Hand-over after the visit to a maker of small transport vehicles. They sell from a catalogue to electronics plants and want a small driverless vehicle that carries one tote at a time between benches, following magnetic tape on the floor. They expect to sell 150 a year.

**Load.** 100 kg including the tote, which is 530 x 400 mm and 265 mm high. Heavy totes are set down and lifted off with a hoist, light ones by hand. The load surface may be 350 mm high at most, so that drivers can see over the tote.

**Route.** The tape is 30 mm wide, with 125 kHz radio tags at the stations. Curves go down to 600 mm radius. The vehicle runs both ways without turning round, at 40 m/min or more on the straights, and stops within 10 mm at a station. Floors have ramps of 2 degrees, sills of 2 mm, and hollows and crests of 8 mm over the vehicle's length.

**Size.** Aisles are 1.6 m wide and half a metre must stay free on each side, so 600 mm is the widest it may be over everything. The lay-bys take 950 mm of length. They ask for 80 kg without the tote, to suit their lifting table.

**People.** Staff walk the same aisles. Personnel detection must meet ISO 3691-4 in both directions of travel, and anyone nearby must be able to stop the vehicle by hand from either end. If it dies in an aisle, one person must be able to push it aside without tools.

**Energy.** Their charging points are for 24 V vehicles. One charge must last an 8-hour shift, of which about a quarter is waiting at stations. It should draw no more than 115 W when driving laden on the level.

**Surroundings.** Indoors, dry, some dust, 0 to 50 °C.

Their own fitters will service it, so wearing parts should come out without stripping the whole vehicle.

## Design

I start with the forces. I expect about 77 kg of vehicle, so 177 kg laden, or 1,736 N. Rolling at 2% takes 35 N, a 2-degree ramp 61 N, and pulling away at 0.3 m/s² 53 N: 149 N in all. The 2 mm sill is harder. With two 75 mm casters on it at once, the push is 0.34 of the load they carry.

**Which wheels steer, and which carry**

The vehicle must run equally well both ways. A single steered drive wheel at one end would leave the tape sensor at the unsteered end leading on every return trip, so it would need a second steering unit. Two driven wheels at mid-length steer by their speed difference and don't care which end leads. With the middle of a tape sensor 353 mm ahead of the axle on a 600 mm curve, the axle runs at √(600² − 353²) = 485 mm. It cuts the corner by 115 mm, which the route planner must know.

Mid-length drive wheels need support at both ends, so four casters go on a 324 x 650 mm pattern. If the drive were fixed rigidly, an 8 mm hollow would lift its wheels clear. I therefore let the payload rest on the casters and press the drive down with springs, 10 mm of travel each way. Two springs of 2.98 N/mm, squeezed from 140 to 73 mm, give 399 N; the unit's own 18.5 kg brings the wheels to 580 N. Over the travel that varies from 520 to 640 N. The empty vehicle weighs 755 N, so even on a crest the casters keep 115 N. Springs 155 mm long would leave them 25 N, which springs 10% too strong would use up. Much more preload would grip better but would lift the empty vehicle off its casters.

The drive slides on two 20 mm hardened posts. At the rated thrust of 197 N at floor level, the two bearings in each sleeve, 54 mm apart, see 385 and 286 N. Plain bushes at a friction of 0.2 would hold back some 270 N over both posts, more than four times what the springs change in 10 mm, and the wheels would hang. Ball bushes cure that; under full braking the lower one takes 200 × 211 / 54 = 780 N against its rated 882 N. Below them the motor bracket rocks 3 degrees each way on a 12 mm pin, so both wheels share the load on a cross slope. Rubber buffers end the swing.

**Two motors between two wheels**

Each gearmotor with its brake is 145 mm long. End to end they need 290 mm, and there are 212 mm between their mounting faces. So they lie side by side, one ahead of the axle and one behind, each driving its wheel by a short 06B chain on equal 17-tooth sprockets. Chains wear: at 3% the centres must grow by 4.9 mm, so each motor sits on a slide with 6 mm of take-up and a jack screw; a straight key reaches the slide's clamp screws from the deck.

A 24 V, 100 W brushless motor with a 30:1 gearhead gives 7.4 N m at the wheel after the chain. The 149 N ask for 5.6 N m each on 150 mm wheels. At 100 rpm that is 47 m/min. The wheels are bought polyurethane on steel hubs, each on two 6004 bearings, on one fixed 20 mm axle of 42CrMo4 through both walls of the bracket.

Spring-applied brakes hold the vehicle when power fails. To push it away, a twist-lock knob behind a side hatch draws both brake levers through Bowden cables. Pulled out, the knob stands 7 mm beyond the shut door's inner face, so it keeps the hatch from shutting, and an open hatch keeps the drives off.

**Frame and skin for 150 a year**

That volume doesn't justify press tools or moulds. The frame is sawn 25 x 25 x 2 mm S235 tube, welded to laser-cut sheet. If the whole 1,000 N stood in the middle of one bridge tube, 1,000 × 355 / 4 = 89 N m over 1,230 mm³ gives 72 MPa. A 3 mm aluminium load plate, 484 x 524 mm, lies flush in the deck; a 530 mm tote set in the middle passes its ends by 3 mm, over a deck at the same height. In steel the plate would weigh 3.9 kg more. Spread under the tote, 1,000 N bend it by 0.2 mm between the tubes.

Cover wall, band and skirt are DC01 strips with four corners rolled to about R80 and one welded seam. A welded frame is never quite true, so the band has 2 mm of play round it, and the rings' tabs have 7 mm holes for M5 screws. Sleeves, the wheels' spacers, pin, posts and axle are turned; the running faces of pin and posts are hardened and ground.

Two 12.8 V, 40 Ah lithium iron phosphate batteries stand ahead of and behind the drive. They hold 1,024 Wh. Six hours at 115 W and two at 40 W take 770 Wh, or 75%. Lead-acid blocks of that size would weigh 21.6 kg instead of 9.6 kg, and at 0 °C they would give only 730 Wh.

**Seeing people through a slot**

A 12 mm rubber edge can't absorb a stop of 0.29 m (0.13 m of reaction, 0.16 m of braking at 350 N). So each end gets a type 3 safety laser scanner, with the pressure edges as a second layer. Each scanner's two safety outputs run straight to a safety relay, which drops two contactors in series and lets the brakes close. The controller asks for a stop zone; the relay sets it, and trips if the wheel pulses are too fast for it. At worst, downhill on a dusty floor, grip and rolling less slope leave 130 N; from 0.8 m/s that is 0.57 m with the reaction. With 0.06 m for brake wear, 0.1 m for the scanner's tolerance and 0.05 m from scanner to bumper, the zone must be 0.78 m long; I set 1.1 m, which the test-piece runs may shorten.

The price of a 54 mm window would be a 74-degree fan, which misses a corner on each side, out to about 0.3 m ahead of the bumper. So the band has a slot 420 mm wide at each end, and the fan opens to 164 degrees, 82 each way. The bumper's ends lie 262 mm beside the scanner's axis and 49 mm ahead of it, at 79 degrees, so the fan covers its full width. The band bears the slot. Its upper strip lies behind the cover. The lower one is 43 mm high, and 50 N between a tab and the scanner bend it with 1.1 N m; over 16 mm³ that is 68 MPa. Below the scanner only 18 mm are left, but there the scanner stands in front. Dust comes in through the slot, so the circuit boards must be lacquered.

The inside of curves stays unseen. The relay therefore allows only 0.3 m/s there, and docks and tight curves must be marked as hazard zones. Marking stops no vehicle, and in a tight curve the flank sweeps ground that never comes ahead of the scanner. So the pressure edges run on along both sides and leave only 40 mm bare in the middle. The relay must also hold such curves to a speed at which 12 mm of rubber outlast the stop. That speed has to be worked out from the edge's travel after it has switched, which must be measured.

**Cables, assembly, service**

Most power leads run under the left top rail and most signals under the right. The motor leads hang in a free bow that takes the suspension's travel. The cover's leads and the motors' leads end in plugs that lie open once the load plate is off.

The frame is welded and coated first, then casters, then the complete drive unit from below on four M8 screws. Sensors, band, electrics, skirt and bumpers follow, then the cover, batteries and load plate. For a new drive wheel, the fitter takes off the load plate, frees two plugs, two brake cables and four screws, and the unit comes out below. Changing a scanner is slower: cover off and a tray moved.

**Check against the brief**

Two things needed before release aren't in the model yet: the circuit boards' lacquer, and the relay's speed limit for tight curves, at which the pressure edges outlast the stop.

- Payload 100 kg: met with the load near the middle. A caster on a twisted floor may carry 610 N of its 736 N. The casters bear 1,216 N and their wheels trail by 30 mm, so at steady speed the rest lets the load's centre lie 126 × 324 / 981 = 42 mm to one side and at the same time (126 × 650 − 1,216 × 30) / 981 = 46 mm toward one end, which is 62 mm off the middle.
- Tote and load surface: met, deck at 300 mm.
- Speed: met, 47 m/min. Ramp: met, 5.6 of 7.4 N m.
- 2 mm sill: met on clean floors. It takes about 230 N from a standstill; the motors peak at 387 N, but the tyres need a friction of 0.4. On a dusty floor, at 0.3, it can't start against one. There it must back off and take the sill with a run, to be tested at 0.1 m/s before release.
- 8 mm hollows and crests: met, 10 mm of travel.
- 600 mm curves, both ways: met by geometry, at reduced speed.
- Size: met, 525 x 864 mm over bumpers and end caps.
- Mass 80 kg: not shown yet. I expect about 77 kg, which leaves only 3 kg, so the first vehicle must be weighed before release and lightened if it is over. Frame and skin make up some 37 kg and the batteries 9.6 kg. With lead-acid blocks and a steel load plate it would be 12 + 3.9 kg more, or about 93 kg.
- 24 V: met, but whether their charging points suit lithium cells must be checked. 115 W: to be tested; I estimate 60 W for the motors, 12 W for the brakes and 40 W for the rest.
- 8-hour shift: met on rated capacity. Even driving without a pause would take 920 of the 1,024 Wh.
- 0 to 50 °C: to be tested, charging near 0 °C included. The batteries are specified to give 80% at 0 °C, and 0.8 × 1,024 = 819 Wh is only 6% above the estimated 770 Wh. Ageing will use that up: once the batteries' full capacity falls below 770 / 0.8 = 963 Wh, or 94% of the rated one, they must be replaced to last a shift at 0 °C.
- Stopping within 10 mm: to be tested, docking at 0.1 m/s.
- Hand stop from either end: met, one stop button at each.
- ISO 3691-4: missed, as long as the speed for tight curves isn't worked out. The detection parts suit PL d, but the relay's program and the test-piece runs are outstanding.
- Pushing aside without tools: the release is there; the effort through the gearheads is to be tested.
- Tape and tags: a tape sensor at each end and one 125 kHz reader are there. Their makers must confirm that they read 30 mm tape from 30 mm up and the tags from 45 mm up, at full speed.
- Service: met for wheels, drive unit and casters, with the vehicle hoisted; a scanner needs the cover off.

design.py (build123d, millimetres) builds the pieces and their assembly, and ends with product, the parts list, where each made piece names the folder of its shop programs. Its other words: bodies: what moves as one, the first standing still; joins: how the copies of a body hold; joints: a tree, each at 0 in the pose drawn; stops: copies that meet at the end of a range; couples: gears, screws, belts and cables; rolls: how it runs on the floor; springs: their two ends; cables: drawn only; order: each copy with the way it comes from, and how far; show: about six seconds of the product at work; along: threaded on before the wire is fixed; carries: the load of its use; yearly: how many are made in a year; spec: the ratings, loads, sizes and flows of such a product; drives: what moves each axis; tools: tool points with their payload; tolerances: datums, sizes and fits that matter, by piece. Part 1 of 4:

FILE: design.py
"""Two-way, tape-guided tote carrier: 100 kg on a flat deck, one sprung differential drive, four casters."""
import math

from build123d import *


# The front (lamp end) lies at -y and the hatch at +x. What is alike at both ends is sized for the rear one, and for the +x wheel.

# ---- Body
WIDTH, LENGTH, HEIGHT, CORNER = 500, 840, 300, 80
SKIN = 1.5  # sheet of cover, band and door
SEAM = 0.2  # butt seam of the rolled rings, welded and ground flush
GAP = 1  # round load plate and door
WALL_END_Z, WALL_SIDE_Z = 200, 150  # the cover's lower edge
SLANT_FROM, SLANT_TO = 260, 362
PLATE_W, PLATE_L, PLATE_T = 484, 524, 3  # load plate
BAND_INSET = 4
BAND_Z = (107, 218)  # its edges lie behind skirt and cover
SKIN_PLAY, TAB_HOLE = 2, 7  # between the welded frame and the rings that slide over it; M5 holes with room to set them true
BAND_TAB_W, BAND_TAB_H, BAND_TAB_T, BAND_TAB_X = 30, 30, 2, 107
BAND_NOTCH_L, BAND_NOTCH_Z = 270, 166  # way to the hatch
WINDOW_W, WINDOW_Z = 54, (125, 202)
SIGHT_W, SIGHT_Z = 420, 150  # the slot beside the window, and its lower edge: the scanner sees the bumper's full width
SKIRT_T, SKIRT_Z = 2, (20, 112)
SKIRT_ANGLE_L, SKIRT_ANGLE_W, SKIRT_ANGLE_H, SKIRT_SCREW_Y = 480, 28, 22, (-190, 0, 190)
BUMPER_H, BUMPER_D, BUMPER_R, BUMPER_Z, BUMPER_END = 36, 12, 7, 36, 12  # both edges run along the sides to the middle
BUMPER_CAP_L, BUMPER_CAP_LIP = 8, 0.5
RAIL_H, RAIL_T, RAIL_END, PACKER_H, PACKER_T = 26, 2, 24, 22, 1.5  # bumper rail and the strip behind it
RAIL_SCREW_X, RAIL_SCREW_Y, BUMPER_LEAD_X = (-140, -45, 45, 140), 315, 72
RAIL_FLANK_Y = (45, 180)  # these screws sit in threads through skirt and skirt angle
HATCH_L, HATCH_H, HATCH_Z = 174, 97, 228
LATCH_L, LATCH_H, LATCH_Y, LATCH_Z = 86, 26, 37, 225
LATCH_TRAVEL, LATCH_STUD_DZ, LATCH_BITE = 7, 20, 5
TONGUE_W, TONGUE_Z, TONGUE_RAMP = 12, (-9.4, -0.5), 7  # it lies 0.5 behind the wall, which leaves room for the coats
HINGE_X, HINGE_Y, HINGE_R, HINGE_T, HINGE_H = 243, -103, 22, 3, 40  # concealed gooseneck hinge
HATCH_STOP_DZ = 30
COVER_SCREW_AT, COVER_SEAT_Z, COVER_TAB_W, COVER_TAB_T = (226, 218), 284, 30, 3
RIB_Y, RIB_L, RIB_W, RIB_H = 267, 486, 16, 22  # under the deck's two cut edges

# ---- Deck controls, (x, y)
BUTTON_X, BUTTON_Y = 152, 368
BUTTON_HOLE = 22.3  # IEC 60947-5-1 panel hole
STOP_AT = [(-BUTTON_X, -BUTTON_Y), (BUTTON_X + 16, BUTTON_Y)]
START_AT, RESET_AT, LAMP_AT = (BUTTON_X, -BUTTON_Y), (-BUTTON_X, BUTTON_Y), (0, -360)
ANTENNA_AT, ANTENNA_THREAD = (-138, 300), 16
ROCKER_AT, ROCKER_RIM, ROCKER_CUT = (158, 297), (56, 29), (50, 24)
SCREEN_AT, SCREEN_RIM, SCREEN_CUT, SCREEN_GLASS, SCREEN_DEPTH = (0, 338), (128, 102), (120, 94), (96, 55), 32
STOP_HEAD, STOP_RISE, STOP_TRAVEL = 40, 37, 5
BUTTON_BEZEL, BUTTON_TRAVEL = 30, 3
LAMP_D, LAMP_H = 52, 26
ROCKER_TILT = 8

# ---- Scanner
SCANNER_Y, SCANNER_Z = 383, 128  # its round front stands in the band's window
SCANNER_W, SCANNER_HOOD = 80, (70, 56)  # IEC 61496-3 type 3 scanner, 80 x 80 x 86
SCANNER_STEPS = (17, 33, 86)  # tops of base, housing and hood
SCANNER_HOLES, SCANNER_TAP = [(x, y) for x in (-20, 20) for y in (-18, 18)], 8  # M4
SCANNER_PLUG_AT, SCANNER_PLUG_D, SCANNER_PLUG_L = (-25, 8.5), 15, 10  # keyed system plug, at (y, z) on its side
SCANNER_LEG_X, SCANNER_FOOT_X, SCANNER_SEAT = 38, 52, 52  # bracket: legs, screws, depth

# ---- Tote
TOTE_W, TOTE_L, TOTE_H, TOTE_Y = 404, 532, 265, -11
TOTE_BAND, TOTE_BODY, TOTE_WALL = 7, 15, 2.5  # bands and walls lie so far inside the rim
TOTE_TOP_BAND, TOTE_FOOT_BAND, TOTE_SLOPE, TOTE_RIB_X = 44, 66, 14, (58, 122)  # TOTE_SLOPE: the foot band runs out into the wall
CARD, CARD_Z = (80, 0.5, 105), 80
STACK, STACK_BOARDS = (185, 205, 256), (3, 4)  # each panel holds so many boards

# ---- Standard parts
CLEAR = {3: 3.4, 4: 4.5, 5: 5.5, 6: 6.6, 8: 9, 10: 11}  # ISO 273 clearance holes
PITCH = {3: 0.5, 4: 0.7, 5: 0.8, 6: 1, 8: 1.25, 10: 1.5, 12: 1.75}
CLINCH = {4: (5.4, 7.9), 5: (6.4, 8.7)}  # shank and body of self-clinching nuts
WASHER = {6: (6.4, 12, 1.6), 8: (8.4, 16, 1.6)}  # ISO 7089
M6_HEAD = (10, 4)  # ISO 4017: flats, height
RIVET_NUT_HOLE, RIVET_NUT_HEAD, WELD_NUT_HOLE = 7, 1, 10.5  # M5; DIN 929 M8
GROMMET_HOLE, LEAD_HOLE, CLIP_HOLE, VENT_HOLE = 20, 10, 6.4, 6
MOTOR_LEAD_HOLE = 30  # the motor's plug, 22.6 over its corners, passes the bushing's bore of 27
BREAK, LEAD, SHAFT_LEAD, THREAD_LEAD = 0.4, 0.6, 0.8, 1.2  # chamfers on rings, seats, shafts and threads

# ---- Frame
TUBE, TUBE_WALL, TUBE_R = 25, 2, 3
FRAME_X, FRAME_Y = WIDTH / 2 - BAND_INSET - SKIN - SKIN_PLAY - TUBE / 2, 252  # corner posts
BASE_Z, BASE_T = SKIRT_Z[0] + SKIRT_T, 3
BASE_TOP, FRAME_TOP = BASE_Z + BASE_T, HEIGHT - PLATE_T
TOP_TUBE_Z, CAP_T = FRAME_TOP - TUBE / 2, 5
WELL = (432, 248)  # opening for the drive unit
SWING_X, SWING_Y = 214, 255  # the base plate ends here between the posts, clear of the casters as they swing round
TOP_RAIL_X, BRIDGE_Y = 190, 60
LUG_X, LUG_W, LUG_T, LUG_SCREW_Y = 112, 36, 6, 25
LUG_Z = FRAME_TOP - TUBE - LUG_T
POST_L, RAIL_L, CROSS_L = FRAME_TOP - CAP_T - BASE_TOP, 2 * FRAME_Y - TUBE, 2 * FRAME_X - TUBE
BRIDGE_L, ARM_L = 2 * TOP_RAIL_X - TUBE, 75
ARM_Y, BAND_REACH = FRAME_Y + (TUBE + ARM_L) / 2, SKIN_PLAY + TUBE / 2  # BAND_REACH: from the band to its screws
PAD_T, PAD_INSET, PAD_LEG_W, PAD_LEG_Z = 4, 12, 316, 50
PAD_WINDOW_AT, PAD_WINDOW = (102, 57), (176, 36)  # in the inner leg
HOOP_T, HOOP_GAP, HOOP_HOLE = 5, 3.5, 14  # backs each bumper; the gap passes the skirt's clinch nuts
HOOP_X, HOOP_Y = FRAME_X + TUBE / 2, LENGTH / 2 - SKIRT_T - HOOP_GAP  # outer faces
COVER_LUG, COVER_LUG_T, LIFT_AT = (37, 72), 8, (222, 180)  # LIFT_AT: threads for lifting eyes
PANEL_L, PANEL_Z, PANEL_T, PANEL_LIP = 170, (174, 290), 3, 39  # service panel behind the hatch; its lip keeps hands off the wheel
PANEL_X = TOP_RAIL_X + TUBE / 2
PANEL_ROW_Z, PLUG_Z = 254, 209  # a finger fits above and below the battery plug
RELEASE_AT, HATCH_SWITCH_AT, FUSE_AT, CHARGE_AT = [(y, PANEL_ROW_Z) for y in (-62, -27, 22, 68)]  # (y, z)
PLUG_AT, PLUG_SCREW_DZ, PANEL_GROMMET_Y = (-28, PLUG_Z), 9.5, 68
FUSE_RIM, FUSE_CUT, FUSE_DEPTH, FUSES, FUSE_PITCH = (62, 28), (56, 22), 30, 6, 9
BARREL_D, CHARGE_DEPTH = 20, 20
HATCH_SWITCH_D, HATCH_SWITCH_L, HATCH_SWITCH_GAP = 18, 60, 4  # its face lies so far behind the shut door
RELEASE_TRAVEL, RELEASE_CAP, RELEASE_DEPTH, RELEASE_STEM, RELEASE_KNOB = 12, 12, 34, 8, (24, 28, 10)  # knob: diameter, underside, height

# ---- Casters
CASTER_X, CASTER_Y = 162, 325  # each swings round 7 clear of the hoop and 8 of the guide sensor
CASTER_D, CASTER_W, CASTER_H, CASTER_TRAIL = 75, 25, 100, 30
CASTER_PLATE, CASTER_HOLES = (77, 67, 2.5), (61.5, 51.5)
PAD_TOP = CASTER_H + PAD_T

# ---- Wheels and chains
WHEEL_D, WHEEL_W, TRACK = 150, 40, 360
AXLE_Z, HUB_X = WHEEL_D / 2, (TRACK - WHEEL_W) / 2
HUB_D, HUB_RIM, HUB_BOSS, HUB_WEB, HUB_FILLET = 134, 4, 54, 7, 3
HUB_WINDOW, HUB_WINDOW_PCD = 26, 93
AXLE_D, BEARING_D, BEARING_W, BEARING_LIP = 20, 42, 12, 36  # 6004-2RS
BEARING_SEAT = BEARING_D - 0.02  # N7: the outer rings turn under the load
BEARING_Z = (2, 22)  # from the hub's inner face
BEARING_GAP = BEARING_Z[1] - BEARING_Z[0] - BEARING_W  # the hub's shoulder between the outer rings, and the spacer between the inner ones
SPACER_D, SPACER_BORE, END_PLAY = 26, 20.25, 0.3
SPACER_COLLAR = (BEARING_LIP - 1, 4)  # keeps the bearing spacer within 0.5 of the axis until the axle comes
AXLE_THREAD, AXLE_THREAD_L, AXLE_PLAY, AXLE_RELIEF = 12, 20, 0.02, (9.6, 4)
AXLE_SEAT_X = HUB_X + BEARING_Z[1] + BEARING_W  # the nuts bear here
AXLE_DRAW = 2  # the left nut seats on its shoulder and locates the axle; the right one has so much room to draw the stack up
AXLE_SHOULDER_X = AXLE_SEAT_X - AXLE_DRAW / 2  # from the axle's own middle
AXLE_SOCKET, AXLE_PILOT = (6.05, 7), (6.1, 10)  # size and depth; a 6 mm hexagon key holds the axle against either nut
CHAIN_PITCH, ROLLER_D, TOOTH_W, TEETH, LINKS = 9.525, 6.35, 5.3, 17, 34  # ISO 606 06B-1
SPROCKET_PCD, SPROCKET_OD, SPROCKET_HUB = CHAIN_PITCH / math.sin(math.pi / TEETH), 55.3, 38
CHAIN_C, CHAIN_X = (LINKS - TEETH) / 2 * CHAIN_PITCH, 140
FLANGE_D, FLANGE_T, FLANGE_PCD, FLANGE_SCREWS, SPROCKET_BORE = 78, 5, 66, 4, 28
SPROCKET_SPIGOT = BEARING_SEAT - 0.06, BEARING_Z[0] - END_PLAY
TOOTH_ROOT, TOOTH_TAPER = SPROCKET_OD - CHAIN_PITCH, 0.1 * CHAIN_PITCH  # the teeth thin toward their tips

# ---- Gearmotors and their bracket
GEAR_SIDE, GEAR_L, MOTOR_L, BRAKE_L, BRAKE_D = 90, 60, 50, 35, 70
SHAFT_D, SHAFT_L, SHAFT_OFFSET, PILOT_D, GEAR_PCD = 15, 42, 18, 40, 104
KEY, KEY_L, KEY_DEPTH, KEY_Z = 5, 20, 3, 24  # DIN 6885
GEAR_BOLT = GEAR_PCD / 2 * math.sin(math.pi / 4)
GEAR_BOLTS = [(CHAIN_C - SHAFT_OFFSET + i * GEAR_BOLT, j * GEAR_BOLT) for i in (1, -1) for j in (1, -1)]  # (y, z) from the axle
CRADLE_T, CRADLE_X, CRADLE_L, CRADLE_Z = 5, 110, 236, (25, 138)  # CRADLE_X: inner faces
TAKE_UP = (-1, 6)  # the motor's travel from a new chain's centres; a chain worn by 3% takes 4.9
SLIDE_T, SLIDE_W, SLIDE_FLANGE = 4, GEAR_SIDE + 2, ((33, 80), (26, 92))  # flange: inner edge and start of its slant in x; both ends in y
GEAR_X, SLIDE_Z = CRADLE_X - SLIDE_T, CRADLE_Z[1] - CRADLE_T  # the gearhead's face; the top of the slide's flange
SLIDE_SCREWS, HEAD_WAY = [(43, 82), (85, 82)], 11.5  # a straight key reaches them from the deck; HEAD_WAY: slots for the heads of the gearhead's screws
JACK_AT, JACK_L, JACK_TAB_W, JACK_STOP = (64, 82, 147), 30, 20, (16, 18)  # JACK_AT: the jack screw's tip
JACK_TAB_Y = SLIDE_FLANGE[1][1] + 2.5 * SLIDE_T  # the tab's outer face
POST_X, POST_WAY, GLAND_AT = 70, 46, (12, 88)
LEVER_R, LEVER_ANGLE, LEVER_PIN = 56, 45, 4  # the brake's release lever: its eye, and its slant from the level
LEVER_EYE = (CHAIN_C - SHAFT_OFFSET + LEVER_R * math.cos(math.radians(LEVER_ANGLE)), LEVER_R * math.sin(math.radians(LEVER_ANGLE)))  # (y, z) from the axle
ADJUSTER_L, ADJUSTER_HEAD, ADJUSTER_OUT = 20, 10, 8  # its thread, its head, and how far that stands off the bracket
GUARD_X, GUARD_Y, GUARD_LOW, GUARD_SCREWS = (94, 153.5), (-56, 121), 27, [(100, 74), (100, 104)]
GUARD_SIGHT = 10  # hole over the chain's upper run, to feel its slack and oil it
GUARD_EAR = (107, 62)  # the top is cut back so far, and lifts out past the rocker plate
PAN_T, PAN_Z, PAN_LIP, PAN_TAB, PAN_SCREWS = 2, 21, 33, (12, 43), [(-38, 34), (2, 34)]  # PAN_TAB: its end and its top
PAN_EAR_W, PAN_EAR_SCREW = 28, (100, 35)  # ties the far end to the guard

# ---- Rocker and suspension
PIN_D, PIN_Z, PIN_PLAY = 12, 155, 0.03
EYE_Y, EYE_T, EYE_R = 51.4, 10, 15  # lugs on the bracket; EYE_Y: inner faces, for 0.6 of end play at each ear
PIN_BUSH, BUSH_FLANGE_T = (12, 18, 12, 24), 3  # ISO 2795: bore, outside (sold r7, for an H7 seat), length, flange
ROCKER_T, ROCKER_Z, ROCKER_W, ROCKER_Y = 5, 172, 208, 65  # underside; inner faces of its ears
ROCK, BUFFER_AT, BUFFER_D, BUFFER_H, BUFFER_STUD = 3, (66, -42), 20, 30, 18
CIRCLIP = {12: (11.5, 1, 1.1, 1.8, 3.3), 20: (19, 1.2, 1.3, 2.6, 4)}  # DIN 471: groove, thickness, groove width, back, lug
PIN_CLIP_Y = ROCKER_Y + ROCKER_T + 0.6
PIN_L = 2 * (PIN_CLIP_Y + 3.6)
SLEEVE_D, SLEEVE_Z, SLEEVE_FLANGE, SLEEVE_FLANGE_T, SLEEVE_PCD = 40, (134, 236), 68, 8, 56
SLEEVE_LIP, SLEEVE_MOUTH = 2, 22  # the lip carries the lower bush
POST_BUSH, BUSH_SPACER = (20, 32, 42), (28, 31, 12)  # bore, outside, length; LM20UU ball bushes, for an H7 seat
BUSH_Z = (SLEEVE_Z[0] + SLEEVE_LIP, SLEEVE_Z[0] + SLEEVE_LIP + POST_BUSH[2] + BUSH_SPACER[2])
BORE_CLIP, BORE_CLIP_Z = (33.7, 1.2, 1.3, 3.2, 5.4), BUSH_Z[1] + POST_BUSH[2] + END_PLAY  # DIN 472, in the order of CIRCLIP
TRAVEL, RING_D, RING_T, SUPPORT_T = 10, 28, 6, 2  # TRAVEL: each way
TOP_PLATE, TOP_PLATE_T = (260, 76), 8
TOP_PLATE_Z = LUG_Z - TOP_PLATE_T
POST_D, POST_PLAY, COLLAR_D, POST_TAP = 20, 0.01, 40, 20  # h6
SPIGOT_D, SPIGOT_FLATS, SPIGOT_L, SPIGOT_PLAY = 16, 13, 5, 0.4  # the flats hold the post against its bolt's torque
POST_RELIEF = (19.4, 2)  # for the grinding wheel
COLLAR_Z = SLEEVE_Z[1] + TRAVEL + RING_T
DROOP_Z = SLEEVE_Z[0] - TRAVEL - RING_T  # underside of the lower stop ring
POST_CLIP_Z = DROOP_Z - SUPPORT_T - CIRCLIP[20][1]
POST_END_Z = POST_CLIP_Z - 3
SPRING_Z = ROCKER_Z + ROCKER_T + SLEEVE_FLANGE_T
SPRING_WIRE, SPRING_OD, SPRING_COILS, SPRING_FREE, SPRING_L = 4, 50, 9, 140, TOP_PLATE_Z - SPRING_Z  # 2.98 N/mm
# With the unit's own weight the wheels press with 580 N, 520 at full droop and 640 at full bump; the empty vehicle weighs 755 N

# ---- Batteries
BATTERY, BATTERY_Y, POLE_AT = (222, 106, 171), 181, (92, -35)  # lithium iron phosphate, in the case of a 6-EVF-38 block
TRAY_PLAY, TRAY_H = 2, 25
STRAP_W, STRAP_T, STRAP_X, STRAP_SCREW_X = 30, 2, 117, 133
FOAM, FOAM_T, FOAM_SQUEEZE, FOAM_X = 28, 4, 1.2, 96  # two pads close to the strap's legs
POLE_D, POLE_H, POLE_TAP, BOOT_D, POLE_BOLT_L = 14, 3, 12, 20, 10
POLE_FUSE, POLE_FUSE_X, POLE_LINK_T, POLE_LUG_T, POLE_LUG_L = (24, 22, 18), 26, 2, 1, 26
BATTERY_Z = BASE_TOP + SKIN
POLE_Z = BATTERY_Z + BATTERY[2] + POLE_H
STRAP_Z = BATTERY_Z + BATTERY[2] + FOAM_T - FOAM_SQUEEZE  # underside

# ---- Sensors and electrics
BRACKET_T = 2
GUIDE, GUIDE_Y, GUIDE_Z = (178, 17, 50), 345, 30  # magnetic guide sensor
GUIDE_SCREW_X, GUIDE_SCREW_Z, GUIDE_FOOT_Y = 55, 64, 329
READER, READER_Y, READER_SCREW_X, READER_POST = (76, 50, 25), 292, 46, 30
GROMMETS = [(-BUMPER_LEAD_X, 378), (BUMPER_LEAD_X, 378), (72, 284)]
SOUNDER_AT, SOUNDER_SCREW_DY, DRAG_AT = (-180, -185), 32, (175, 185)
SHELF, SHELF_Y, SHELF_T, SHELF_POST, SHELF_NOTCH = (400, 140), 322, 3, 20, (184, 341)  # electrics trays
SHELF_POSTS = [(x, y) for x in (-121, 121) for y in (276, 380)]
SHELF_TOP = PAD_TOP + SHELF_POST + SHELF_T
UNIT_X, UNIT_Y, UNIT_SCREW_DY = 158, 331, 47  # drivers, radio and battery cut-off
DRIVER, RADIO, CUT_OFF = (64, 82, 32), (62, 82, 25), (48, 82, 36)
DIN_Y, DIN_L, DIN_SCREW_X, DIN_CLAMP_X, DIN_CLAMP_W = 298, 240, 70, (-115, 97), 6  # EN 60715 rail, 35 x 7.5
DIN_TOP, DIN_SHOULDER, DIN_ROWS, DIN_PITCH = SHELF_TOP + 7.5, 38, (37, 28, -28, -37), 9
DIN_UNITS = {"Contactor": (45, 62), "Precharge resistor": (12, 55), "Converter": (35, 55), "Safety relay": (45, 78), "Terminal block": (18, 42)}  # width, height
DIN_X = {"Contactor-1": 89, "Contactor-2": 43, "Precharge resistor-1": 13.5, "Converter-1": -11, "Safety relay-1": -52, "Terminal block-1": -84.5}
DIN_ENTRY_X = 95  # here the units pass down beside the scanner
POLE_PITCH, RELAY_PLUG = 3.5, (7, 8)  # of all screw plugs; depth and height of the safety relay's
RELAY_PLUGS = {"loop": (-7.5, 0, 8), "hatch": (15, 0, 4), "front scanner": (-11, 1, 6), "rear scanner": (11, 1, 6), "bumper": (-18.5, 2, 2), "safety": (4, 2, 9),
               "deck": (-15, 3, 4), "Contactor-1": (0, 3, 4), "Contactor-2": (15, 3, 4)}  # x, row, poles
BOARD_Y, BOARD_T, BOARD_CORNER, BOARD_HOLES = 297, 1.6, 3, [(x, y) for x in (-75, 0, 75) for y in (-37, 37)]
CPU_BOARD, IO_BOARD, CPU_POST, IO_POST = (204, 84), (160, 84), 10, 11
CPU_Z = SHELF_TOP - SHELF_T + CPU_POST
IO_Z = CPU_Z + BOARD_T + IO_POST
BUS_AT, BUS_PITCH, BUS_ROWS = (0, 0), 2.54, 23  # 46-pin bus between the boards
CPU_PLUGS = {"screen": (92, 18), "reader": (92, -18), "radio": (-92, 0)}
IO_PLUGS = {"guide": (-56, 35), "scanner": (-24, 35), "loop": (20, 35), "deck": (47.5, 35), "bumper": (64.5, 35),
            "outputs": (-33.5, -35), "inputs": (30, -35), "supply": (62, -35)}
JUNCTION_BOARD, JUNCTION_AT, JUNCTION_PANEL_Y = (224, 60), (-10, 238), -243  # it hangs from the front cross tube and faces the bay; JUNCTION_AT: (x, z)
JUNCTION_HOLES, JUNCTION_WINDOW = [(x, y) for x in (-106, 0, 106) for y in (-22, 22)], (88, 38)
JUNCTION_PLUGS = {name: (x, y) for y, row in (
    (18, {"left brake": -94, "supply": -78, "outputs": -38, "deck": 17, "scanner": 45.5, "guide": 69, "right brake": 94}),
    (-18, {"sounder": -96.5, "inputs": -67.5, "safety": -22.75, "left driver": 19, "converter": 40, "feed": 56, "right driver": 84})) for name, x in row.items()}
PLUG_H, UNIT_PLUG_Y, UNIT_PLUG_H = 9.5, 30, 10
CLIP_Z, CLIP_Y, MOTOR_LEAD_X = FRAME_TOP - TUBE - 9, 150, 152
HARNESS_PLUG, COUPLER, MOTOR_PLUG_X = (18, 70, 22), (12, 36, 12), 90  # width, length, height off the tube
MOTOR_BOW = (15, 50)  # a motor lead's slack: its bow stands so far beside the gland, and so far under the plug


# ================================================================ Sketches and places that several pieces use
LOW = (Align.CENTER, Align.CENTER, Align.MIN)
HIGH = (Align.CENTER, Align.CENTER, Align.MAX)


def outline(inset):
    """The body's plan, so far inside the cover's face."""
    with BuildSketch(mode=Mode.PRIVATE) as plan:
        RectangleRounded(WIDTH - 2 * inset, LENGTH - 2 * inset, CORNER - inset)
    return plan.sketch


def ring(inset, t):
    """A strip rolled to the body's plan, with its seam at the rear."""
    outer, inner = outline(inset), outline(inset + t)
    with BuildSketch(mode=Mode.PRIVATE) as plan:
        add(outer)
        add(inner, mode=Mode.SUBTRACT)
        with Locations((0, LENGTH / 2)):
            Rectangle(SEAM, CORNER, mode=Mode.SUBTRACT)
    return plan.sketch


def bent(points, t, plane=Plane.XY):
    """Section of a sheet whose middle follows the points; each bend has an inside radius of one thickness."""
    with BuildSketch(plane, mode=Mode.PRIVATE) as section:
        with BuildLine():
            FilletPolyline(*points, radius=1.5 * t)
        trace(line_width=t)
    return section.sketch


def both(x, y):
    """The four places (+-x, +-y)."""
    return [(i * x, j * y) for i in (1, -1) for j in (1, -1)]


# ================================================================ Skin
def make_cover_top():
    plan = outline(0)
    with BuildPart() as top:
        with BuildSketch():
            add(plan)
            RectangleRounded(PLATE_W + 2 * GAP, PLATE_L + 2 * GAP, 2 + GAP, mode=Mode.SUBTRACT)
            with Locations(*STOP_AT, START_AT, RESET_AT, LAMP_AT):
                Circle(BUTTON_HOLE / 2, mode=Mode.SUBTRACT)
            with Locations(ANTENNA_AT):
                Circle(ANTENNA_THREAD / 2 + 0.15, mode=Mode.SUBTRACT)
            with Locations(ROCKER_AT):
                Rectangle(*ROCKER_CUT, mode=Mode.SUBTRACT)
            with Locations(SCREEN_AT):
                Rectangle(*SCREEN_CUT, mode=Mode.SUBTRACT)
        extrude(amount=SKIN)
    return top.part


def make_cover_wall():
    with BuildPart() as wall:
        extrude(Pos(0, 0, WALL_SIDE_Z) * ring(0, SKIN), HEIGHT - SKIN - WALL_SIDE_Z, dir=(0, 0, 1))
        with BuildSketch(Plane.YZ):  # the lower edge rises toward both ends
            Polygon((SLANT_FROM, WALL_SIDE_Z), (SLANT_FROM, 0), (LENGTH, 0), (LENGTH, WALL_END_Z), (SLANT_TO, WALL_END_Z), align=None)
            mirror(about=Plane.YZ)
        extrude(amount=WIDTH, both=True, mode=Mode.SUBTRACT)
        with BuildSketch(Plane.YZ):
            with Locations((0, HATCH_Z)):
                RectangleRounded(HATCH_L + 2 * GAP, HATCH_H + 2 * GAP, 2 + GAP)
        extrude(amount=WIDTH, mode=Mode.SUBTRACT)
    return wall.part


def make_cover_tab():
    """Spot welded inside the wall at x = 0; its foot lies on a lug of the frame at z = 0."""
    t, screw = COVER_TAB_T, COVER_SCREW_AT[0] - WIDTH / 2 + SKIN
    with BuildPart() as tab:
        extrude(bent([(screw - 9, t / 2), (-t / 2, t / 2), (-t / 2, -22)], t, Plane.XZ), COVER_TAB_W / 2, both=True)
        with Locations((screw, 0)):
            Hole(TAB_HOLE / 2)
    return tab.part


def make_cover_rib():
    """Spot welded under the deck at z = 0."""
    with BuildPart() as rib:
        extrude(bent([(SKIN / 2, -RIB_H), (SKIN / 2, -SKIN / 2), (RIB_W, -SKIN / 2)], SKIN, Plane.YZ), RIB_L / 2, both=True)
    return rib.part


def make_load_plate():
    with BuildPart() as plate:
        with BuildSketch():
            RectangleRounded(PLATE_W, PLATE_L, 2)
        extrude(amount=PLATE_T)
        with Locations(*[(x, y, PLATE_T) for x, y in both(FRAME_X, FRAME_Y)]):
            CounterSinkHole(CLEAR[4] / 2, 4.5, counter_sink_angle=90)
    return plate.part


def make_hatch_door():
    with BuildPart() as door:
        with BuildSketch():
            RectangleRounded(HATCH_L, HATCH_H, 2)
            with Locations((LATCH_Y, LATCH_Z - HATCH_Z)):
                RectangleRounded(LATCH_L + 0.5, LATCH_H + 0.5, 2, mode=Mode.SUBTRACT)
        extrude(amount=SKIN)
    return door.part


def make_hatch_stop():
    with BuildPart() as stop:
        with BuildSketch():
            RectangleRounded(28, 18, 2)
        extrude(amount=SKIN)
    return stop.part


def make_band():
    low, high = BAND_Z
    with BuildPart() as band:
        extrude(Pos(0, 0, low) * ring(BAND_INSET, SKIN), high - low, dir=(0, 0, 1))
        with BuildSketch(Plane.XZ):  # scanner windows
            with Locations((0, sum(WINDOW_Z) / 2)):
                RectangleRounded(WINDOW_W, WINDOW_Z[1] - WINDOW_Z[0], 3)
            with Locations((0, (SIGHT_Z + WINDOW_Z[1]) / 2)):
                RectangleRounded(SIGHT_W, WINDOW_Z[1] - SIGHT_Z, 3)
        extrude(amount=LENGTH, both=True, mode=Mode.SUBTRACT)
        with BuildSketch(Plane.YZ):
            with Locations((0, BAND_Z[1])):
                RectangleRounded(BAND_NOTCH_L, 2 * (BAND_Z[1] - BAND_NOTCH_Z), 8)
        extrude(amount=WIDTH, both=True, mode=Mode.SUBTRACT)
    return band.part


def make_band_tab():
    """Spot welded inside the rolled band at x = 0; its foot is screwed down on the frame at z = 0."""
    t = BAND_TAB_T
    with BuildPart() as tab:
        extrude(bent([(-BAND_REACH - 9, t / 2), (-t / 2, t / 2), (-t / 2, BAND_TAB_H)], t, Plane.XZ), BAND_TAB_W / 2, both=True)
        with Locations((-BAND_REACH, 0)):
            Hole(TAB_HOLE / 2)
    return tab.part


def make_skirt():
    low, high = SKIRT_Z
    with BuildPart() as skirt:
        extrude(Pos(0, 0, low) * ring(0, SKIRT_T), high - low, dir=(0, 0, 1))
        with BuildSketch(Plane.XZ):  # bumper screws and leads
            with Locations(*[(x, BUMPER_Z) for x in RAIL_SCREW_X]):
                Circle(CLINCH[4][0] / 2)
            with Locations((BUMPER_LEAD_X, BUMPER_Z), (-BUMPER_LEAD_X, BUMPER_Z)):
                Circle(LEAD_HOLE / 2)
        extrude(amount=LENGTH, both=True, mode=Mode.SUBTRACT)
        with BuildSketch(Plane.YZ):
            with Locations(*[(s * y, BUMPER_Z) for s in (1, -1) for y in RAIL_FLANK_Y]):
                Circle(4 / 2)  # M4, tapped together with the skirt angle
            with Locations((RAIL_SCREW_Y, BUMPER_Z), (-RAIL_SCREW_Y, BUMPER_Z)):
                Circle(CLINCH[4][0] / 2)
        extrude(amount=WIDTH, both=True, mode=Mode.SUBTRACT)
    return skirt.part


def make_skirt_angle():
    """Spot welded inside the rolled skirt at x = 0; its flange is screwed up against the base plate."""
    t = SKIRT_T
    with BuildPart() as angle:
        extrude(bent([(-SKIRT_ANGLE_W, t / 2), (-t / 2, t / 2), (-t / 2, SKIRT_ANGLE_H)], t, Plane.XZ), SKIRT_ANGLE_L / 2, both=True)
        with Locations(*[(FRAME_X - WIDTH / 2 + t, y) for y in SKIRT_SCREW_Y]):
            Hole(TAB_HOLE / 2)
        with BuildSketch(Plane.YZ):
            with Locations(*[(s * y, BUMPER_Z - SKIRT_Z[0]) for s in (1, -1) for y in RAIL_FLANK_Y]):
                Circle(4 / 2)  # M4
        extrude(amount=2 * t, both=True, mode=Mode.SUBTRACT)
    return angle.part


def bumper_strip(inset, t, height):
    """A strip that follows the skirt's end; its inner face lies at the inset."""
    outer, inner = outline(inset - t), outline(inset)
    with BuildPart() as rail:
        with BuildSketch():
            add(outer)
            add(inner, mode=Mode.SUBTRACT)
            with Locations((0, RAIL_END)):
                Rectangle(2 * WIDTH, LENGTH, align=(Align.CENTER, Align.MIN), mode=Mode.INTERSECT)
        extrude(amount=height / 2, both=True)
        with BuildSketch(Plane.XZ):
            with Locations(*[(x, 0) for x in RAIL_SCREW_X]):
                SlotOverall(7, CLEAR[4])
            with Locations((BUMPER_LEAD_X, 0), (-BUMPER_LEAD_X, 0)):
                Circle(LEAD_HOLE / 2 + 1)
        extrude(amount=LENGTH, both=True, mode=Mode.SUBTRACT)
        with BuildSketch(Plane.YZ):
            with Locations(*[(y, 0) for y in (RAIL_SCREW_Y, *RAIL_FLANK_Y)]):
                SlotOverall(7, CLEAR[4])
        extrude(amount=WIDTH, both=True, mode=Mode.SUBTRACT)
    return rail.part


def make_bumper_packer():
    return bumper_strip(0, PACKER_T, PACKER_H)


def make_bumper_rail():
    return bumper_strip(-PACKER_T, RAIL_T, RAIL_H)


def make_bumper():
    """Pressure-sensitive rubber edge; its lips hook behind the rail, and it peels off to bare the screws."""
    x, y, start = WIDTH / 2, LENGTH / 2, BUMPER_END + BUMPER_CAP_L
    with BuildPart() as edge:
        with BuildLine() as path:
            FilletPolyline((x, start), (x, y), (-x, y), (-x, start), radius=CORNER)
        with BuildSketch(Plane((x, start, 0), (1, 0, 0), (0, -1, 0))) as section:
            Rectangle(BUMPER_D, BUMPER_H, align=(Align.MIN, Align.CENTER))
            fillet(section.vertices().group_by(Axis.X)[-1], BUMPER_R)
            Rectangle(2 * PACKER_T, PACKER_H + 0.6, mode=Mode.SUBTRACT)  # grooves
            with Locations((PACKER_T + RAIL_T / 2, 0)):
                Rectangle(RAIL_T, RAIL_H + 0.6, mode=Mode.SUBTRACT)
            Rectangle(2 * (PACKER_T + RAIL_T + 2.5), 10, mode=Mode.SUBTRACT)
        sweep(path=path.line)
    return edge.part


def make_bumper_cap():
    """Shuts an end of the rubber edge; x = 0 is the skirt's face."""
    with BuildPart() as cap:
        with BuildSketch(Plane.XZ) as section:
            Rectangle(BUMPER_D + BUMPER_CAP_LIP, BUMPER_H + 2 * BUMPER_CAP_LIP, align=(Align.MIN, Align.CENTER))
            fillet(section.vertices().group_by(Axis.X)[-1], BUMPER_R)
        extrude(amount=-BUMPER_CAP_L)
        fillet(cap.faces().sort_by(Axis.Y)[0].edges().filter_by(lambda edge: edge.center().X > 1), 3)
    return cap.part


def make_hinge_leaf():
    """Fixed half of the concealed hinge; the origin is on its pin."""
    wall = WIDTH / 2 - SKIN - HINGE_X
    with BuildPart() as leaf:
        with Locations((wall, -8, 0)):
            Box(1.2, 36, HINGE_H + 8, align=(Align.MAX, Align.CENTER, Align.CENTER))
        with BuildSketch(Plane.XY.offset(HINGE_H / 2 + 0.2), Plane.XY.offset(-HINGE_H / 2 - 4)):
            Circle(4)
            Rectangle(wall, 8, align=(Align.MIN, Align.CENTER))
        extrude(amount=3.8)
        Cylinder(2, HINGE_H + 8)
    return leaf.part


def make_hinge_arm():
    door = WIDTH / 2 - SKIN - HINGE_X
    with BuildPart() as arm:
        with BuildSketch():
            Circle(HINGE_R)
            Circle(HINGE_R - HINGE_T, mode=Mode.SUBTRACT)
            with Locations((door, -HINGE_T / 2)):
                Rectangle(2 * HINGE_R, 2 * HINGE_R, align=(Align.MAX, Align.MIN), mode=Mode.INTERSECT)
            Rectangle(HINGE_R - 1, HINGE_T, align=(Align.MAX, Align.CENTER))
            with Locations((door, HINGE_R - 2)):
                Rectangle(2, 22, align=(Align.MAX, Align.MIN))
            Circle(3.8)
            Circle(2.05, mode=Mode.SUBTRACT)
        extrude(amount=HINGE_H / 2, both=True)
    return arm.part


def make_latch_housing():
    """Flush slide latch; z = 0 is the door's inner face."""
    with BuildPart() as housing:
        with BuildSketch(Plane.XY.offset(-13)):
            RectangleRounded(LATCH_L, LATCH_H, 2)
        extrude(amount=13 + SKIN + 0.5)
        with BuildSketch():  # flange
            SlotCenterToCenter(2 * LATCH_STUD_DZ, 16, rotation=90)
            with Locations((0, LATCH_STUD_DZ), (0, -LATCH_STUD_DZ)):
                Circle(3, mode=Mode.SUBTRACT)
        extrude(amount=-2)
        with Locations((0, 0, -10)):
            Box(LATCH_L - 6, LATCH_H - 6, 20, align=LOW, mode=Mode.SUBTRACT)  # finger pocket
        with Locations((LATCH_L / 2, 0, sum(TONGUE_Z) / 2)):
            Box(10, TONGUE_W + 0.4, TONGUE_Z[1] - TONGUE_Z[0] + 0.4, mode=Mode.SUBTRACT)  # way of the tongue
    return housing.part


def make_latch_bolt():
    """Sprung toward +x. A finger in the recess at that end hooks the step and draws it back."""
    end, floor, step, (low, high) = LATCH_L / 2 - 3, -9.9, 10, TONGUE_Z
    start, tip = LATCH_TRAVEL - end, HATCH_L / 2 + GAP - LATCH_Y + LATCH_BITE
    with BuildPart() as bolt:
        with BuildSketch(Plane.XZ):
            Polygon((start, floor), (end, floor), (end, 0), (end - 3, 0), (end - 3, floor + 1.5), (step - 2, floor + 1.5), (step, 0), (start, 0), align=None)
        extrude(amount=LATCH_H / 2 - 3.2, both=True)
        with BuildSketch(Plane.XZ):  # the tongue's lead-in is longer than its bite
            Polygon((end, low), (tip - TONGUE_RAMP, low), (tip, high - 0.8), (tip, high), (end, high), align=None)
        extrude(amount=TONGUE_W / 2, both=True)
    return bolt.part


# ================================================================ Deck controls; z = 0 is the deck's face
def make_stop_body():
    with BuildPart() as body:
        Cylinder(14.75, 11, align=LOW)
        fillet(body.edges().group_by(Axis.Z)[-1], 1.2)
        Cylinder(11, 13, align=HIGH)
        with Locations((0, 0, 11)):
            Cylinder(9.2, 2 * STOP_TRAVEL + 2, mode=Mode.SUBTRACT)
    return body.part


def make_stop_head():
    with BuildPart() as head:
        with Locations((0, 0, STOP_RISE)):
            Cylinder(STOP_HEAD / 2, 13, align=HIGH)
        fillet(head.edges().group_by(Axis.Z)[-1], 8)
        fillet(head.edges().group_by(Axis.Z)[0], 1.5)
        with Locations((0, 0, 11 + STOP_TRAVEL)):
            Cylinder(13, 14, align=LOW)
            Cylinder(9, STOP_TRAVEL + 1, align=HIGH)
    return head.part


def make_stop_contacts():
    with BuildPart() as contacts:
        with Locations((0, 0, -13)):
            Box(29.5, 29.5, 6, align=HIGH)
        fillet(contacts.edges().filter_by(Axis.Z), 2)
        with Locations((0, 0, -19)):
            with GridLocations(10, 0, 2, 1):
                Box(9.7, 38, 28, align=HIGH)
        with Locations((0, 0, -47)):
            with GridLocations(10, 28, 2, 2):
                Cylinder(3.2, 3, mode=Mode.SUBTRACT)  # terminal screws
    return contacts.part


def make_ring_nut(thread=22):
    with BuildPart() as nut:
        with Locations((0, 0, -SKIN)):
            Cylinder(thread / 2 + 3.5, 5, align=HIGH)
            with PolarLocations(thread / 2 + 3.8, 8):
                Cylinder(1.3, 5, align=HIGH, mode=Mode.SUBTRACT)
        Hole(thread / 2)
    return nut.part


def make_button_body():
    with BuildPart() as body:
        Cylinder(BUTTON_BEZEL / 2, 7, align=LOW)
        chamfer(body.edges().group_by(Axis.Z)[-1], 1.2)
        Cylinder(11, 16, align=HIGH)
        Cylinder(10, 36, align=HIGH)  # contact block
        with Locations((0, 0, 5 - BUTTON_TRAVEL)):
            Cylinder(12.1, 9, align=LOW, mode=Mode.SUBTRACT)
    return body.part


def make_button_cap():
    with BuildPart() as cap:
        with Locations((0, 0, 5)):
            Cylinder(12, 4, align=LOW)
        fillet(cap.edges().group_by(Axis.Z)[-1], 1.5)
    return cap.part


def make_lamp():
    with BuildPart() as lamp:
        Cylinder(LAMP_D / 2, LAMP_H, align=LOW)
        fillet(lamp.edges().group_by(Axis.Z)[-1], 20)
        Cylinder(11, 22, align=HIGH)
    return lamp.part


def make_antenna():
    with BuildPart() as antenna:
        Cylinder(15, 7, align=LOW)
        Cone(12, 10.5, 30, align=LOW)
        fillet(antenna.edges().group_by(Axis.Z)[-1], 4)
        Cylinder(ANTENNA_THREAD / 2, 14, align=HIGH)
    return antenna.part


def make_rocker_housing():
    length, width = ROCKER_CUT
    with BuildPart() as housing:
        with BuildSketch():
            RectangleRounded(*ROCKER_RIM, 1.5)
        extrude(amount=2.5)
        chamfer(housing.faces().sort_by(Axis.Z)[-1].edges(), 0.6)
        Box(length - 0.3, width - 0.3, 22, align=HIGH)
        with BuildSketch(Plane.XZ):  # snap wedges
            Polygon((length / 2 - 0.2, -SKIN), (length / 2 - 0.2, -12), (length / 2 + 0.5, -SKIN - 1), (length / 2 + 0.5, -SKIN), align=None)
            mirror(about=Plane.YZ)
        extrude(amount=5, both=True)
        with Locations((0, 0, -7)):
            Box(40, 18, 12, align=LOW, mode=Mode.SUBTRACT)
        Cylinder(0.85, 21, rotation=(90, 0, 0), mode=Mode.SUBTRACT)
        with Locations((0, 0, -22)):
            with GridLocations(24, 11, 2, 2):
                Box(0.8, 6.3, 9, align=HIGH)  # 6.3 tabs
    return housing.part


def make_rocker_key():
    with BuildPart() as key:
        with BuildSketch(Plane.XZ):
            with Locations(Rot(0, 0, ROCKER_TILT)):
                Polygon((-19, -2), (19, -2), (19, 5), (0, 2.5), (-19, 5), align=None)
        extrude(amount=8.8, both=True)
        Cylinder(0.8, 20.6, rotation=(90, 0, 0))
    return key.part


def make_screen_case():
    with BuildPart() as case:
        with BuildSketch():
            RectangleRounded(*SCREEN_RIM, 3)
        extrude(amount=5)
        chamfer(case.faces().sort_by(Axis.Z)[-1].edges(), 1)
        Box(SCREEN_CUT[0] - 1, SCREEN_CUT[1] - 1, SCREEN_DEPTH, align=HIGH)
        with Locations((0, 0, 5)):
            Box(*SCREEN_GLASS, 4, mode=Mode.SUBTRACT)
        with Locations((0, 0, -14)):  # slots for the clamps
            with GridLocations(SCREEN_CUT[0] - 1, 0, 2, 1):
                Box(8, 12, 4, mode=Mode.SUBTRACT)
    return case.part


def make_screen_glass():
    with BuildPart() as glass:
        with Locations((0, 0, 3)):
            Box(*SCREEN_GLASS, 1.5, align=LOW)
    return glass.part


def make_screen_clamp():
    with BuildPart() as clamp:
        with Locations((SCREEN_CUT[0] / 2 - 4.5, 0, -14)):
            Box(16, 12, 4, align=(Align.MIN, Align.CENTER, Align.CENTER))
        with Locations((SCREEN_CUT[0] / 2 + 6, 0, -SKIN)):
            Cylinder(2, 20, align=HIGH)
    return clamp.part


def scanner_plan(inset):
    """Round in front and square behind, so far inside the base's face."""
    width = SCANNER_W - 2 * inset
    with BuildSketch(mode=Mode.PRIVATE) as plan:
        Rectangle(width, width / 2, align=(Align.CENTER, Align.MAX))
        fillet(plan.vertices().group_by(Axis.Y)[0], 5)
        Circle(width / 2)
    return plan.sketch


def make_scanner_base():
    plan = scanner_plan(0)
    with BuildPart() as base:
        extrude(plan, SCANNER_STEPS[0])
        with Locations(*SCANNER_HOLES):
            Cylinder(4 / 2, SCANNER_TAP, align=LOW, mode=Mode.SUBTRACT)  # M4
        with BuildSketch(Plane.YZ.offset(SCANNER_W / 2)):  # plug
            with Locations(SCANNER_PLUG_AT):
                Circle(SCANNER_PLUG_D / 2)
        extrude(amount=SCANNER_PLUG_L)
        with Locations(Rot(0, 0, -22) * Pos(0, SCANNER_W / 2, 8)):
            Sphere(2)  # status lamp
    return base.part


def make_scanner_housing():
    plan = scanner_plan(3)
    with BuildPart() as housing:
        with BuildSketch(Plane.XY.offset(SCANNER_STEPS[0])):
            add(plan)
        extrude(amount=SCANNER_STEPS[1] - SCANNER_STEPS[0])
        chamfer(housing.faces().sort_by(Axis.Z)[-1].edges(), 1.5)
    return housing.part


def make_scanner_window():
    with BuildPart() as hood:
        with Locations((0, 0, SCANNER_STEPS[1])):
            Cone(SCANNER_HOOD[0] / 2, SCANNER_HOOD[1] / 2, SCANNER_STEPS[2] - SCANNER_STEPS[1], align=LOW)
        fillet(hood.edges().group_by(Axis.Z)[-1], 3)
    return hood.part


# ================================================================ The load
def make_tote():
    size = lambda inset: (TOTE_W - 2 * inset, TOTE_L - 2 * inset)
    with BuildPart() as tote:
        for inset, z, height in ((TOTE_BODY, 0, TOTE_H), (0, TOTE_H - 4, 4), (TOTE_BAND, TOTE_H - TOTE_TOP_BAND, TOTE_TOP_BAND)):
            with BuildSketch(Plane.XY.offset(z)):
                RectangleRounded(*size(inset), 10)
            extrude(amount=height)
        with BuildPart():  # foot band, open in the middle of each end
            for inset, z in ((TOTE_BAND + 1, 0), (TOTE_BAND + 1, TOTE_FOOT_BAND - TOTE_SLOPE / 2), (TOTE_BODY + 1, TOTE_FOOT_BAND + TOTE_SLOPE / 2)):
                with BuildSketch(Plane.XY.offset(z)):
                    RectangleRounded(*size(inset), 10)
            loft(ruled=True)
            Box(2 * TOTE_RIB_X[0], TOTE_L, TOTE_H, mode=Mode.SUBTRACT)
        with Locations(*[(s * x, 0) for x in TOTE_RIB_X for s in (1, -1)]):
            Box(4, size(TOTE_BAND + 1)[1], TOTE_H - 4, align=LOW)
        with Locations(*[(0, s * y) for y in (TOTE_L / 2 - 40, TOTE_L / 2 - 100) for s in (1, -1)]):
            Box(size(TOTE_BAND + 1)[0], 4, TOTE_H - 4, align=LOW)
        with Locations((0, TOTE_BODY - TOTE_L / 2, CARD_Z)):  # card holder
            with Locations((0, 0, -2)):
                Box(CARD[0] + 6, 3, 8, align=(Align.CENTER, Align.MAX, Align.MIN))
            Box(CARD[0] + 1, CARD[1] + 0.1, 8, align=(Align.CENTER, Align.MAX, Align.MIN), mode=Mode.SUBTRACT)
        with BuildSketch(Plane.XY.offset(3)):
            RectangleRounded(*size(TOTE_BODY + TOTE_WALL), 8)
        extrude(amount=TOTE_H, mode=Mode.SUBTRACT)
        with BuildSketch(Plane.XY.offset(TOTE_H - 10)):  # seat for the next tote
            RectangleRounded(*size(TOTE_BAND + TOTE_WALL), 8)
        extrude(amount=10, mode=Mode.SUBTRACT)
    return tote.part


def make_route_card():
    with BuildPart() as card:
        Box(*CARD, align=(Align.CENTER, Align.MAX, Align.MIN))
    return card.part

def make_board_stack():
    with BuildPart() as stack:
        Box(*STACK, align=LOW)
        with BuildSketch(Plane.XY.offset(STACK[2])):  # routed outlines of the top panel's boards
            pitch = [(side - 12) / count for side, count in zip(STACK, STACK_BOARDS)]
            with GridLocations(*pitch, *STACK_BOARDS):
                RectangleRounded(pitch[0] - 4, pitch[1] - 4, 8)
                RectangleRounded(pitch[0] - 8, pitch[1] - 8, 6, mode=Mode.SUBTRACT)
        extrude(amount=-BOARD_T, mode=Mode.SUBTRACT)
    return stack.part


def bag(rows):
    """A filled bag through rows of (height, width, length, shift in x, shift in y)."""
    with BuildPart() as filled:
        for z, width, length, x, y in rows:
            with BuildSketch(Plane((x, y, z))):
                RectangleRounded(width, length, 0.3 * min(width, length))
        loft()
    return filled.part


def make_large_bag():
    return bag([(0, 235, 240, 0, 0), (110, 255, 262, 0, 0), (225, 255, 262, 0, 0), (275, 225, 240, 6, 0), (296, 150, 170, 14, 4)])


def make_small_bag():
    return bag([(0, 70, 180, 0, 0), (110, 84, 196, 0, 0), (210, 82, 196, 0, 0), (258, 60, 180, 6, 4), (280, 26, 140, 12, 8)])


def make_flat_bag():
    return bag([(0, 50, 230, 0, 0), (110, 66, 250, 0, 0), (215, 66, 250, 0, 0), (268, 50, 236, 2, 0), (300, 20, 205, 4, 0)])


# ================================================================ Frame
def make_tube(length):
    with BuildPart() as tube:
        with BuildSketch():
            RectangleRounded(TUBE, TUBE, TUBE_R)
            RectangleRounded(TUBE - 2 * TUBE_WALL, TUBE - 2 * TUBE_WALL, TUBE_R - TUBE_WALL, mode=Mode.SUBTRACT)
        extrude(amount=length / 2, both=True)
    return tube.part


def drilled_tube(length, places, d, beside=()):
    """A tube along z with holes in its +x wall, and beside them in its +y wall; they also vent it for welding."""
    blank = make_tube(length)
    with BuildPart() as tube:
        add(blank)
        with BuildSketch(*[Plane.YZ.shift_origin((0, 0, z)) for z in places], *[Plane.ZX.shift_origin((0, 0, z)) for z in beside]):
            Circle(d / 2)
        extrude(amount=TUBE, mode=Mode.SUBTRACT)
    return tube.part


def make_post():
    return drilled_tube(POST_L, (0,), VENT_HOLE)


def make_lower_rail():
    return drilled_tube(RAIL_L, SKIRT_SCREW_Y, 5)


def make_cross_tube():
    return drilled_tube(CROSS_L, (-MOTOR_LEAD_X, MOTOR_LEAD_X), CLIP_HOLE)


def make_top_rail():
    return drilled_tube(RAIL_L, (-CLIP_Y, CLIP_Y), CLIP_HOLE, (-CLIP_Y, CLIP_Y))


def make_bridge_tube():
    return drilled_tube(BRIDGE_L, (-MOTOR_LEAD_X, MOTOR_LEAD_X), CLIP_HOLE, (-MOTOR_PLUG_X,))


def make_caster_arm():
    return drilled_tube(ARM_L, (0,), RIVET_NUT_HOLE)


def make_post_cap():
    with BuildPart() as cap:
        with BuildSketch():
            RectangleRounded(TUBE, TUBE, TUBE_R)
        extrude(amount=CAP_T)
        Hole(4 / 2)  # M4
    return cap.part


def make_bridge_lug():
    with BuildPart() as lug:
        with BuildSketch():
            RectangleRounded(LUG_W, 2 * BRIDGE_Y + TUBE - 8, 4)
        extrude(amount=LUG_T)
        with GridLocations(0, 2 * LUG_SCREW_Y, 1, 2):
            Hole(CLEAR[10] / 2)  # M8, with room for the weldment's scatter
    return lug.part


def make_cover_lug():
    """Welded into the corner of top rail and cross tube; the origin is that corner."""
    with BuildPart() as lug:
        with BuildSketch():
            RectangleRounded(*COVER_LUG, 4, align=(Align.MIN, Align.MAX))
        extrude(amount=COVER_LUG_T)
        with Locations((COVER_SCREW_AT[0] - PANEL_X, COVER_SCREW_AT[1] - RAIL_L / 2)):
            Hole(5 / 2)
        with Locations((LIFT_AT[0] - PANEL_X, LIFT_AT[1] - RAIL_L / 2)):
            Hole(8 / 2)  # M8, for a DIN 580 eye once the load plate is off
    return lug.part


def make_base_plate():
    with BuildPart() as base:
        with BuildSketch():
            RectangleRounded(2 * FRAME_X + TUBE, 2 * FRAME_Y + TUBE, TUBE_R)
            RectangleRounded(*WELL, 40, mode=Mode.SUBTRACT)
            with Locations((0, BATTERY_Y), (0, -BATTERY_Y)):  # air to the batteries
                RectangleRounded(BATTERY[0] - 36, BATTERY[1] - 36, 12, mode=Mode.SUBTRACT)
            with Locations((0, SWING_Y + TUBE), (0, -SWING_Y - TUBE)):
                RectangleRounded(2 * SWING_X, 2 * TUBE, 4, mode=Mode.SUBTRACT)
            with Locations(SOUNDER_AT):
                Circle(15, mode=Mode.SUBTRACT)
        extrude(amount=BASE_T)
        with Locations(*[(x, y) for x in (-FRAME_X, FRAME_X) for y in SKIRT_SCREW_Y]):
            Hole(5 / 2)  # M5
        with Locations(*both(STRAP_SCREW_X, BATTERY_Y), DRAG_AT):
            Hole(CLINCH[5][0] / 2)
        with Locations(SOUNDER_AT):
            with GridLocations(0, 2 * SOUNDER_SCREW_DY, 1, 2):
                Hole(3 / 2)  # M3
    return base.part


def make_caster_pad():
    """Carries two casters and a tray; its inner leg is a cross member, its outer leg holds the bumper hoop."""
    t, inner, outer, z = PAD_T, FRAME_Y - PAD_T / 2, LENGTH / 2 - SKIRT_T - SKIN_PLAY - PAD_T / 2, PAD_TOP - PAD_T / 2
    plan, start = outline(PAD_INSET), FRAME_Y + TUBE / 2 + 1
    with BuildPart() as pad:
        with BuildSketch(Plane.XY.offset(CASTER_H)):
            add(plan)
            with Locations((0, start)):
                Rectangle(WIDTH, LENGTH, align=(Align.CENTER, Align.MIN), mode=Mode.INTERSECT)
        extrude(amount=t)
        extrude(bent([(inner, BASE_TOP), (inner, z), (start + 10, z)], t, Plane.YZ), CROSS_L / 2, both=True)
        extrude(bent([(outer, PAD_LEG_Z), (outer, z), (outer - 20, z)], t, Plane.YZ), PAD_LEG_W / 2, both=True)
        with Locations((CASTER_X, CASTER_Y), (-CASTER_X, CASTER_Y)):
            with GridLocations(*CASTER_HOLES, 2, 2):
                Hole(WELD_NUT_HOLE / 2, 2 * PAD_TOP)
        with Locations(*GROMMETS):
            Hole(GROMMET_HOLE / 2, 2 * PAD_TOP)
        with Locations(*SHELF_POSTS, *[(s * x, y) for s in (1, -1) for x, y in ((GUIDE_SCREW_X, GUIDE_FOOT_Y), (SCANNER_FOOT_X, SCANNER_Y), (READER_SCREW_X, READER_Y))]):
            Hole(4 / 2, 2 * PAD_TOP)  # M4
        with Locations(*[(s * BAND_TAB_X, LENGTH / 2 - BAND_INSET - SKIN - BAND_REACH) for s in (1, -1)]):
            Hole(5 / 2, 2 * PAD_TOP)  # M5
        with BuildSketch(Plane.XZ.offset(-inner)):
            with Locations(PAD_WINDOW_AT, (-PAD_WINDOW_AT[0], PAD_WINDOW_AT[1])):
                RectangleRounded(*PAD_WINDOW, 10)
        extrude(amount=t, both=True, mode=Mode.SUBTRACT)
    return pad.part


def make_bumper_hoop():
    """Runs behind the skirt from post to post, and takes a blow on the bumper into the pad's leg and the lower rails."""
    r = CORNER - WIDTH / 2 + HOOP_X
    with BuildPart() as hoop:
        with BuildSketch(Plane.XY.offset(BASE_Z)):
            RectangleRounded(2 * HOOP_X, 2 * HOOP_Y, r)
            RectangleRounded(2 * (HOOP_X - HOOP_T), 2 * (HOOP_Y - HOOP_T), r - HOOP_T, mode=Mode.SUBTRACT)
            with Locations((0, FRAME_Y + TUBE / 2)):
                Rectangle(WIDTH, LENGTH, align=(Align.CENTER, Align.MIN), mode=Mode.INTERSECT)
        extrude(amount=PAD_LEG_Z - BASE_Z)
        with BuildSketch(Plane.XZ):  # the bumper's lead; both holes, so that either edge may be up
            with Locations((BUMPER_LEAD_X, BUMPER_Z), (-BUMPER_LEAD_X, BUMPER_Z)):
                Circle(HOOP_HOLE / 2)
        extrude(amount=LENGTH, both=True, mode=Mode.SUBTRACT)
    return hoop.part


def make_junction_panel():
    """Welded under the front cross tube; the origin is behind the board's middle."""
    width, height = JUNCTION_BOARD
    with BuildPart() as panel:
        with BuildSketch():
            with Locations((0, -height / 2)):
                RectangleRounded(width, FRAME_TOP - TUBE - JUNCTION_AT[1] + height / 2, BOARD_CORNER, align=(Align.CENTER, Align.MIN))
            with GridLocations(JUNCTION_HOLES[-1][0], 0, 2, 1):
                RectangleRounded(*JUNCTION_WINDOW, 8, mode=Mode.SUBTRACT)
        extrude(amount=PANEL_T)
        with Locations(*JUNCTION_HOLES):
            Hole(3 / 2)  # M3
    return panel.part


def make_service_panel():
    t, (low, top) = PANEL_T, PANEL_Z
    with BuildPart() as panel:
        extrude(bent([(top, t / 2), (low + t / 2, t / 2), (low + t / 2, PANEL_LIP)], t, Plane.YZ), PANEL_L / 2, both=True)
        fillet(panel.edges().filter_by(Axis.Y).group_by(Axis.Z)[-1], 6)
        with Locations(RELEASE_AT, CHARGE_AT):
            Hole(BARREL_D / 2 + 0.15)
        with Locations(HATCH_SWITCH_AT):
            Hole(HATCH_SWITCH_D / 2 + 0.15)
        with Locations((PANEL_GROMMET_Y, PLUG_Z), (-PANEL_GROMMET_Y, PLUG_Z)):
            Hole(GROMMET_HOLE / 2)
        with Locations(FUSE_AT):
            Box(*FUSE_CUT, 4 * t, mode=Mode.SUBTRACT)
        with Locations(PLUG_AT):
            with GridLocations(0, 2 * PLUG_SCREW_DZ, 1, 2):
                Hole(3 / 2)  # M3
    return panel.part


def make_battery_tray():
    t, x, y = SKIN, BATTERY[0] / 2 + TRAY_PLAY + SKIN / 2, BATTERY[1] / 2 + TRAY_PLAY + SKIN / 2
    with BuildPart() as tray:
        for plane, a, b in ((Plane.XZ, x, y), (Plane.YZ, y, x)):
            extrude(bent([(-a, TRAY_H), (-a, t / 2), (a, t / 2), (a, TRAY_H)], t, plane), b - 4 * t, both=True)
        with BuildSketch():
            RectangleRounded(BATTERY[0] - 30, BATTERY[1] - 30, 15)
        extrude(amount=t, mode=Mode.SUBTRACT)
    return tray.part


def hat(half, height, foot, t, width):
    """A strip bent to a hat: legs at +-half, feet on z = 0 out to +-foot."""
    points = [(foot, t / 2), (half, t / 2), (half, height - t / 2)]
    with BuildPart(mode=Mode.PRIVATE) as strip:
        extrude(bent([(-x, z) for x, z in points] + points[::-1], t, Plane.XZ), width / 2, both=True)
    return strip.part


def make_battery_strap():
    blank = hat(STRAP_X, STRAP_Z + STRAP_T - BASE_TOP, STRAP_SCREW_X + 10, STRAP_T, STRAP_W)
    with BuildPart() as strap:
        add(blank)
        with GridLocations(2 * STRAP_SCREW_X, 0, 2, 1):
            Hole(CLEAR[6] / 2)
    return strap.part


def make_strap_pad():
    with BuildPart() as pad:
        Box(FOAM, FOAM, FOAM_T, align=LOW)
    return pad.part
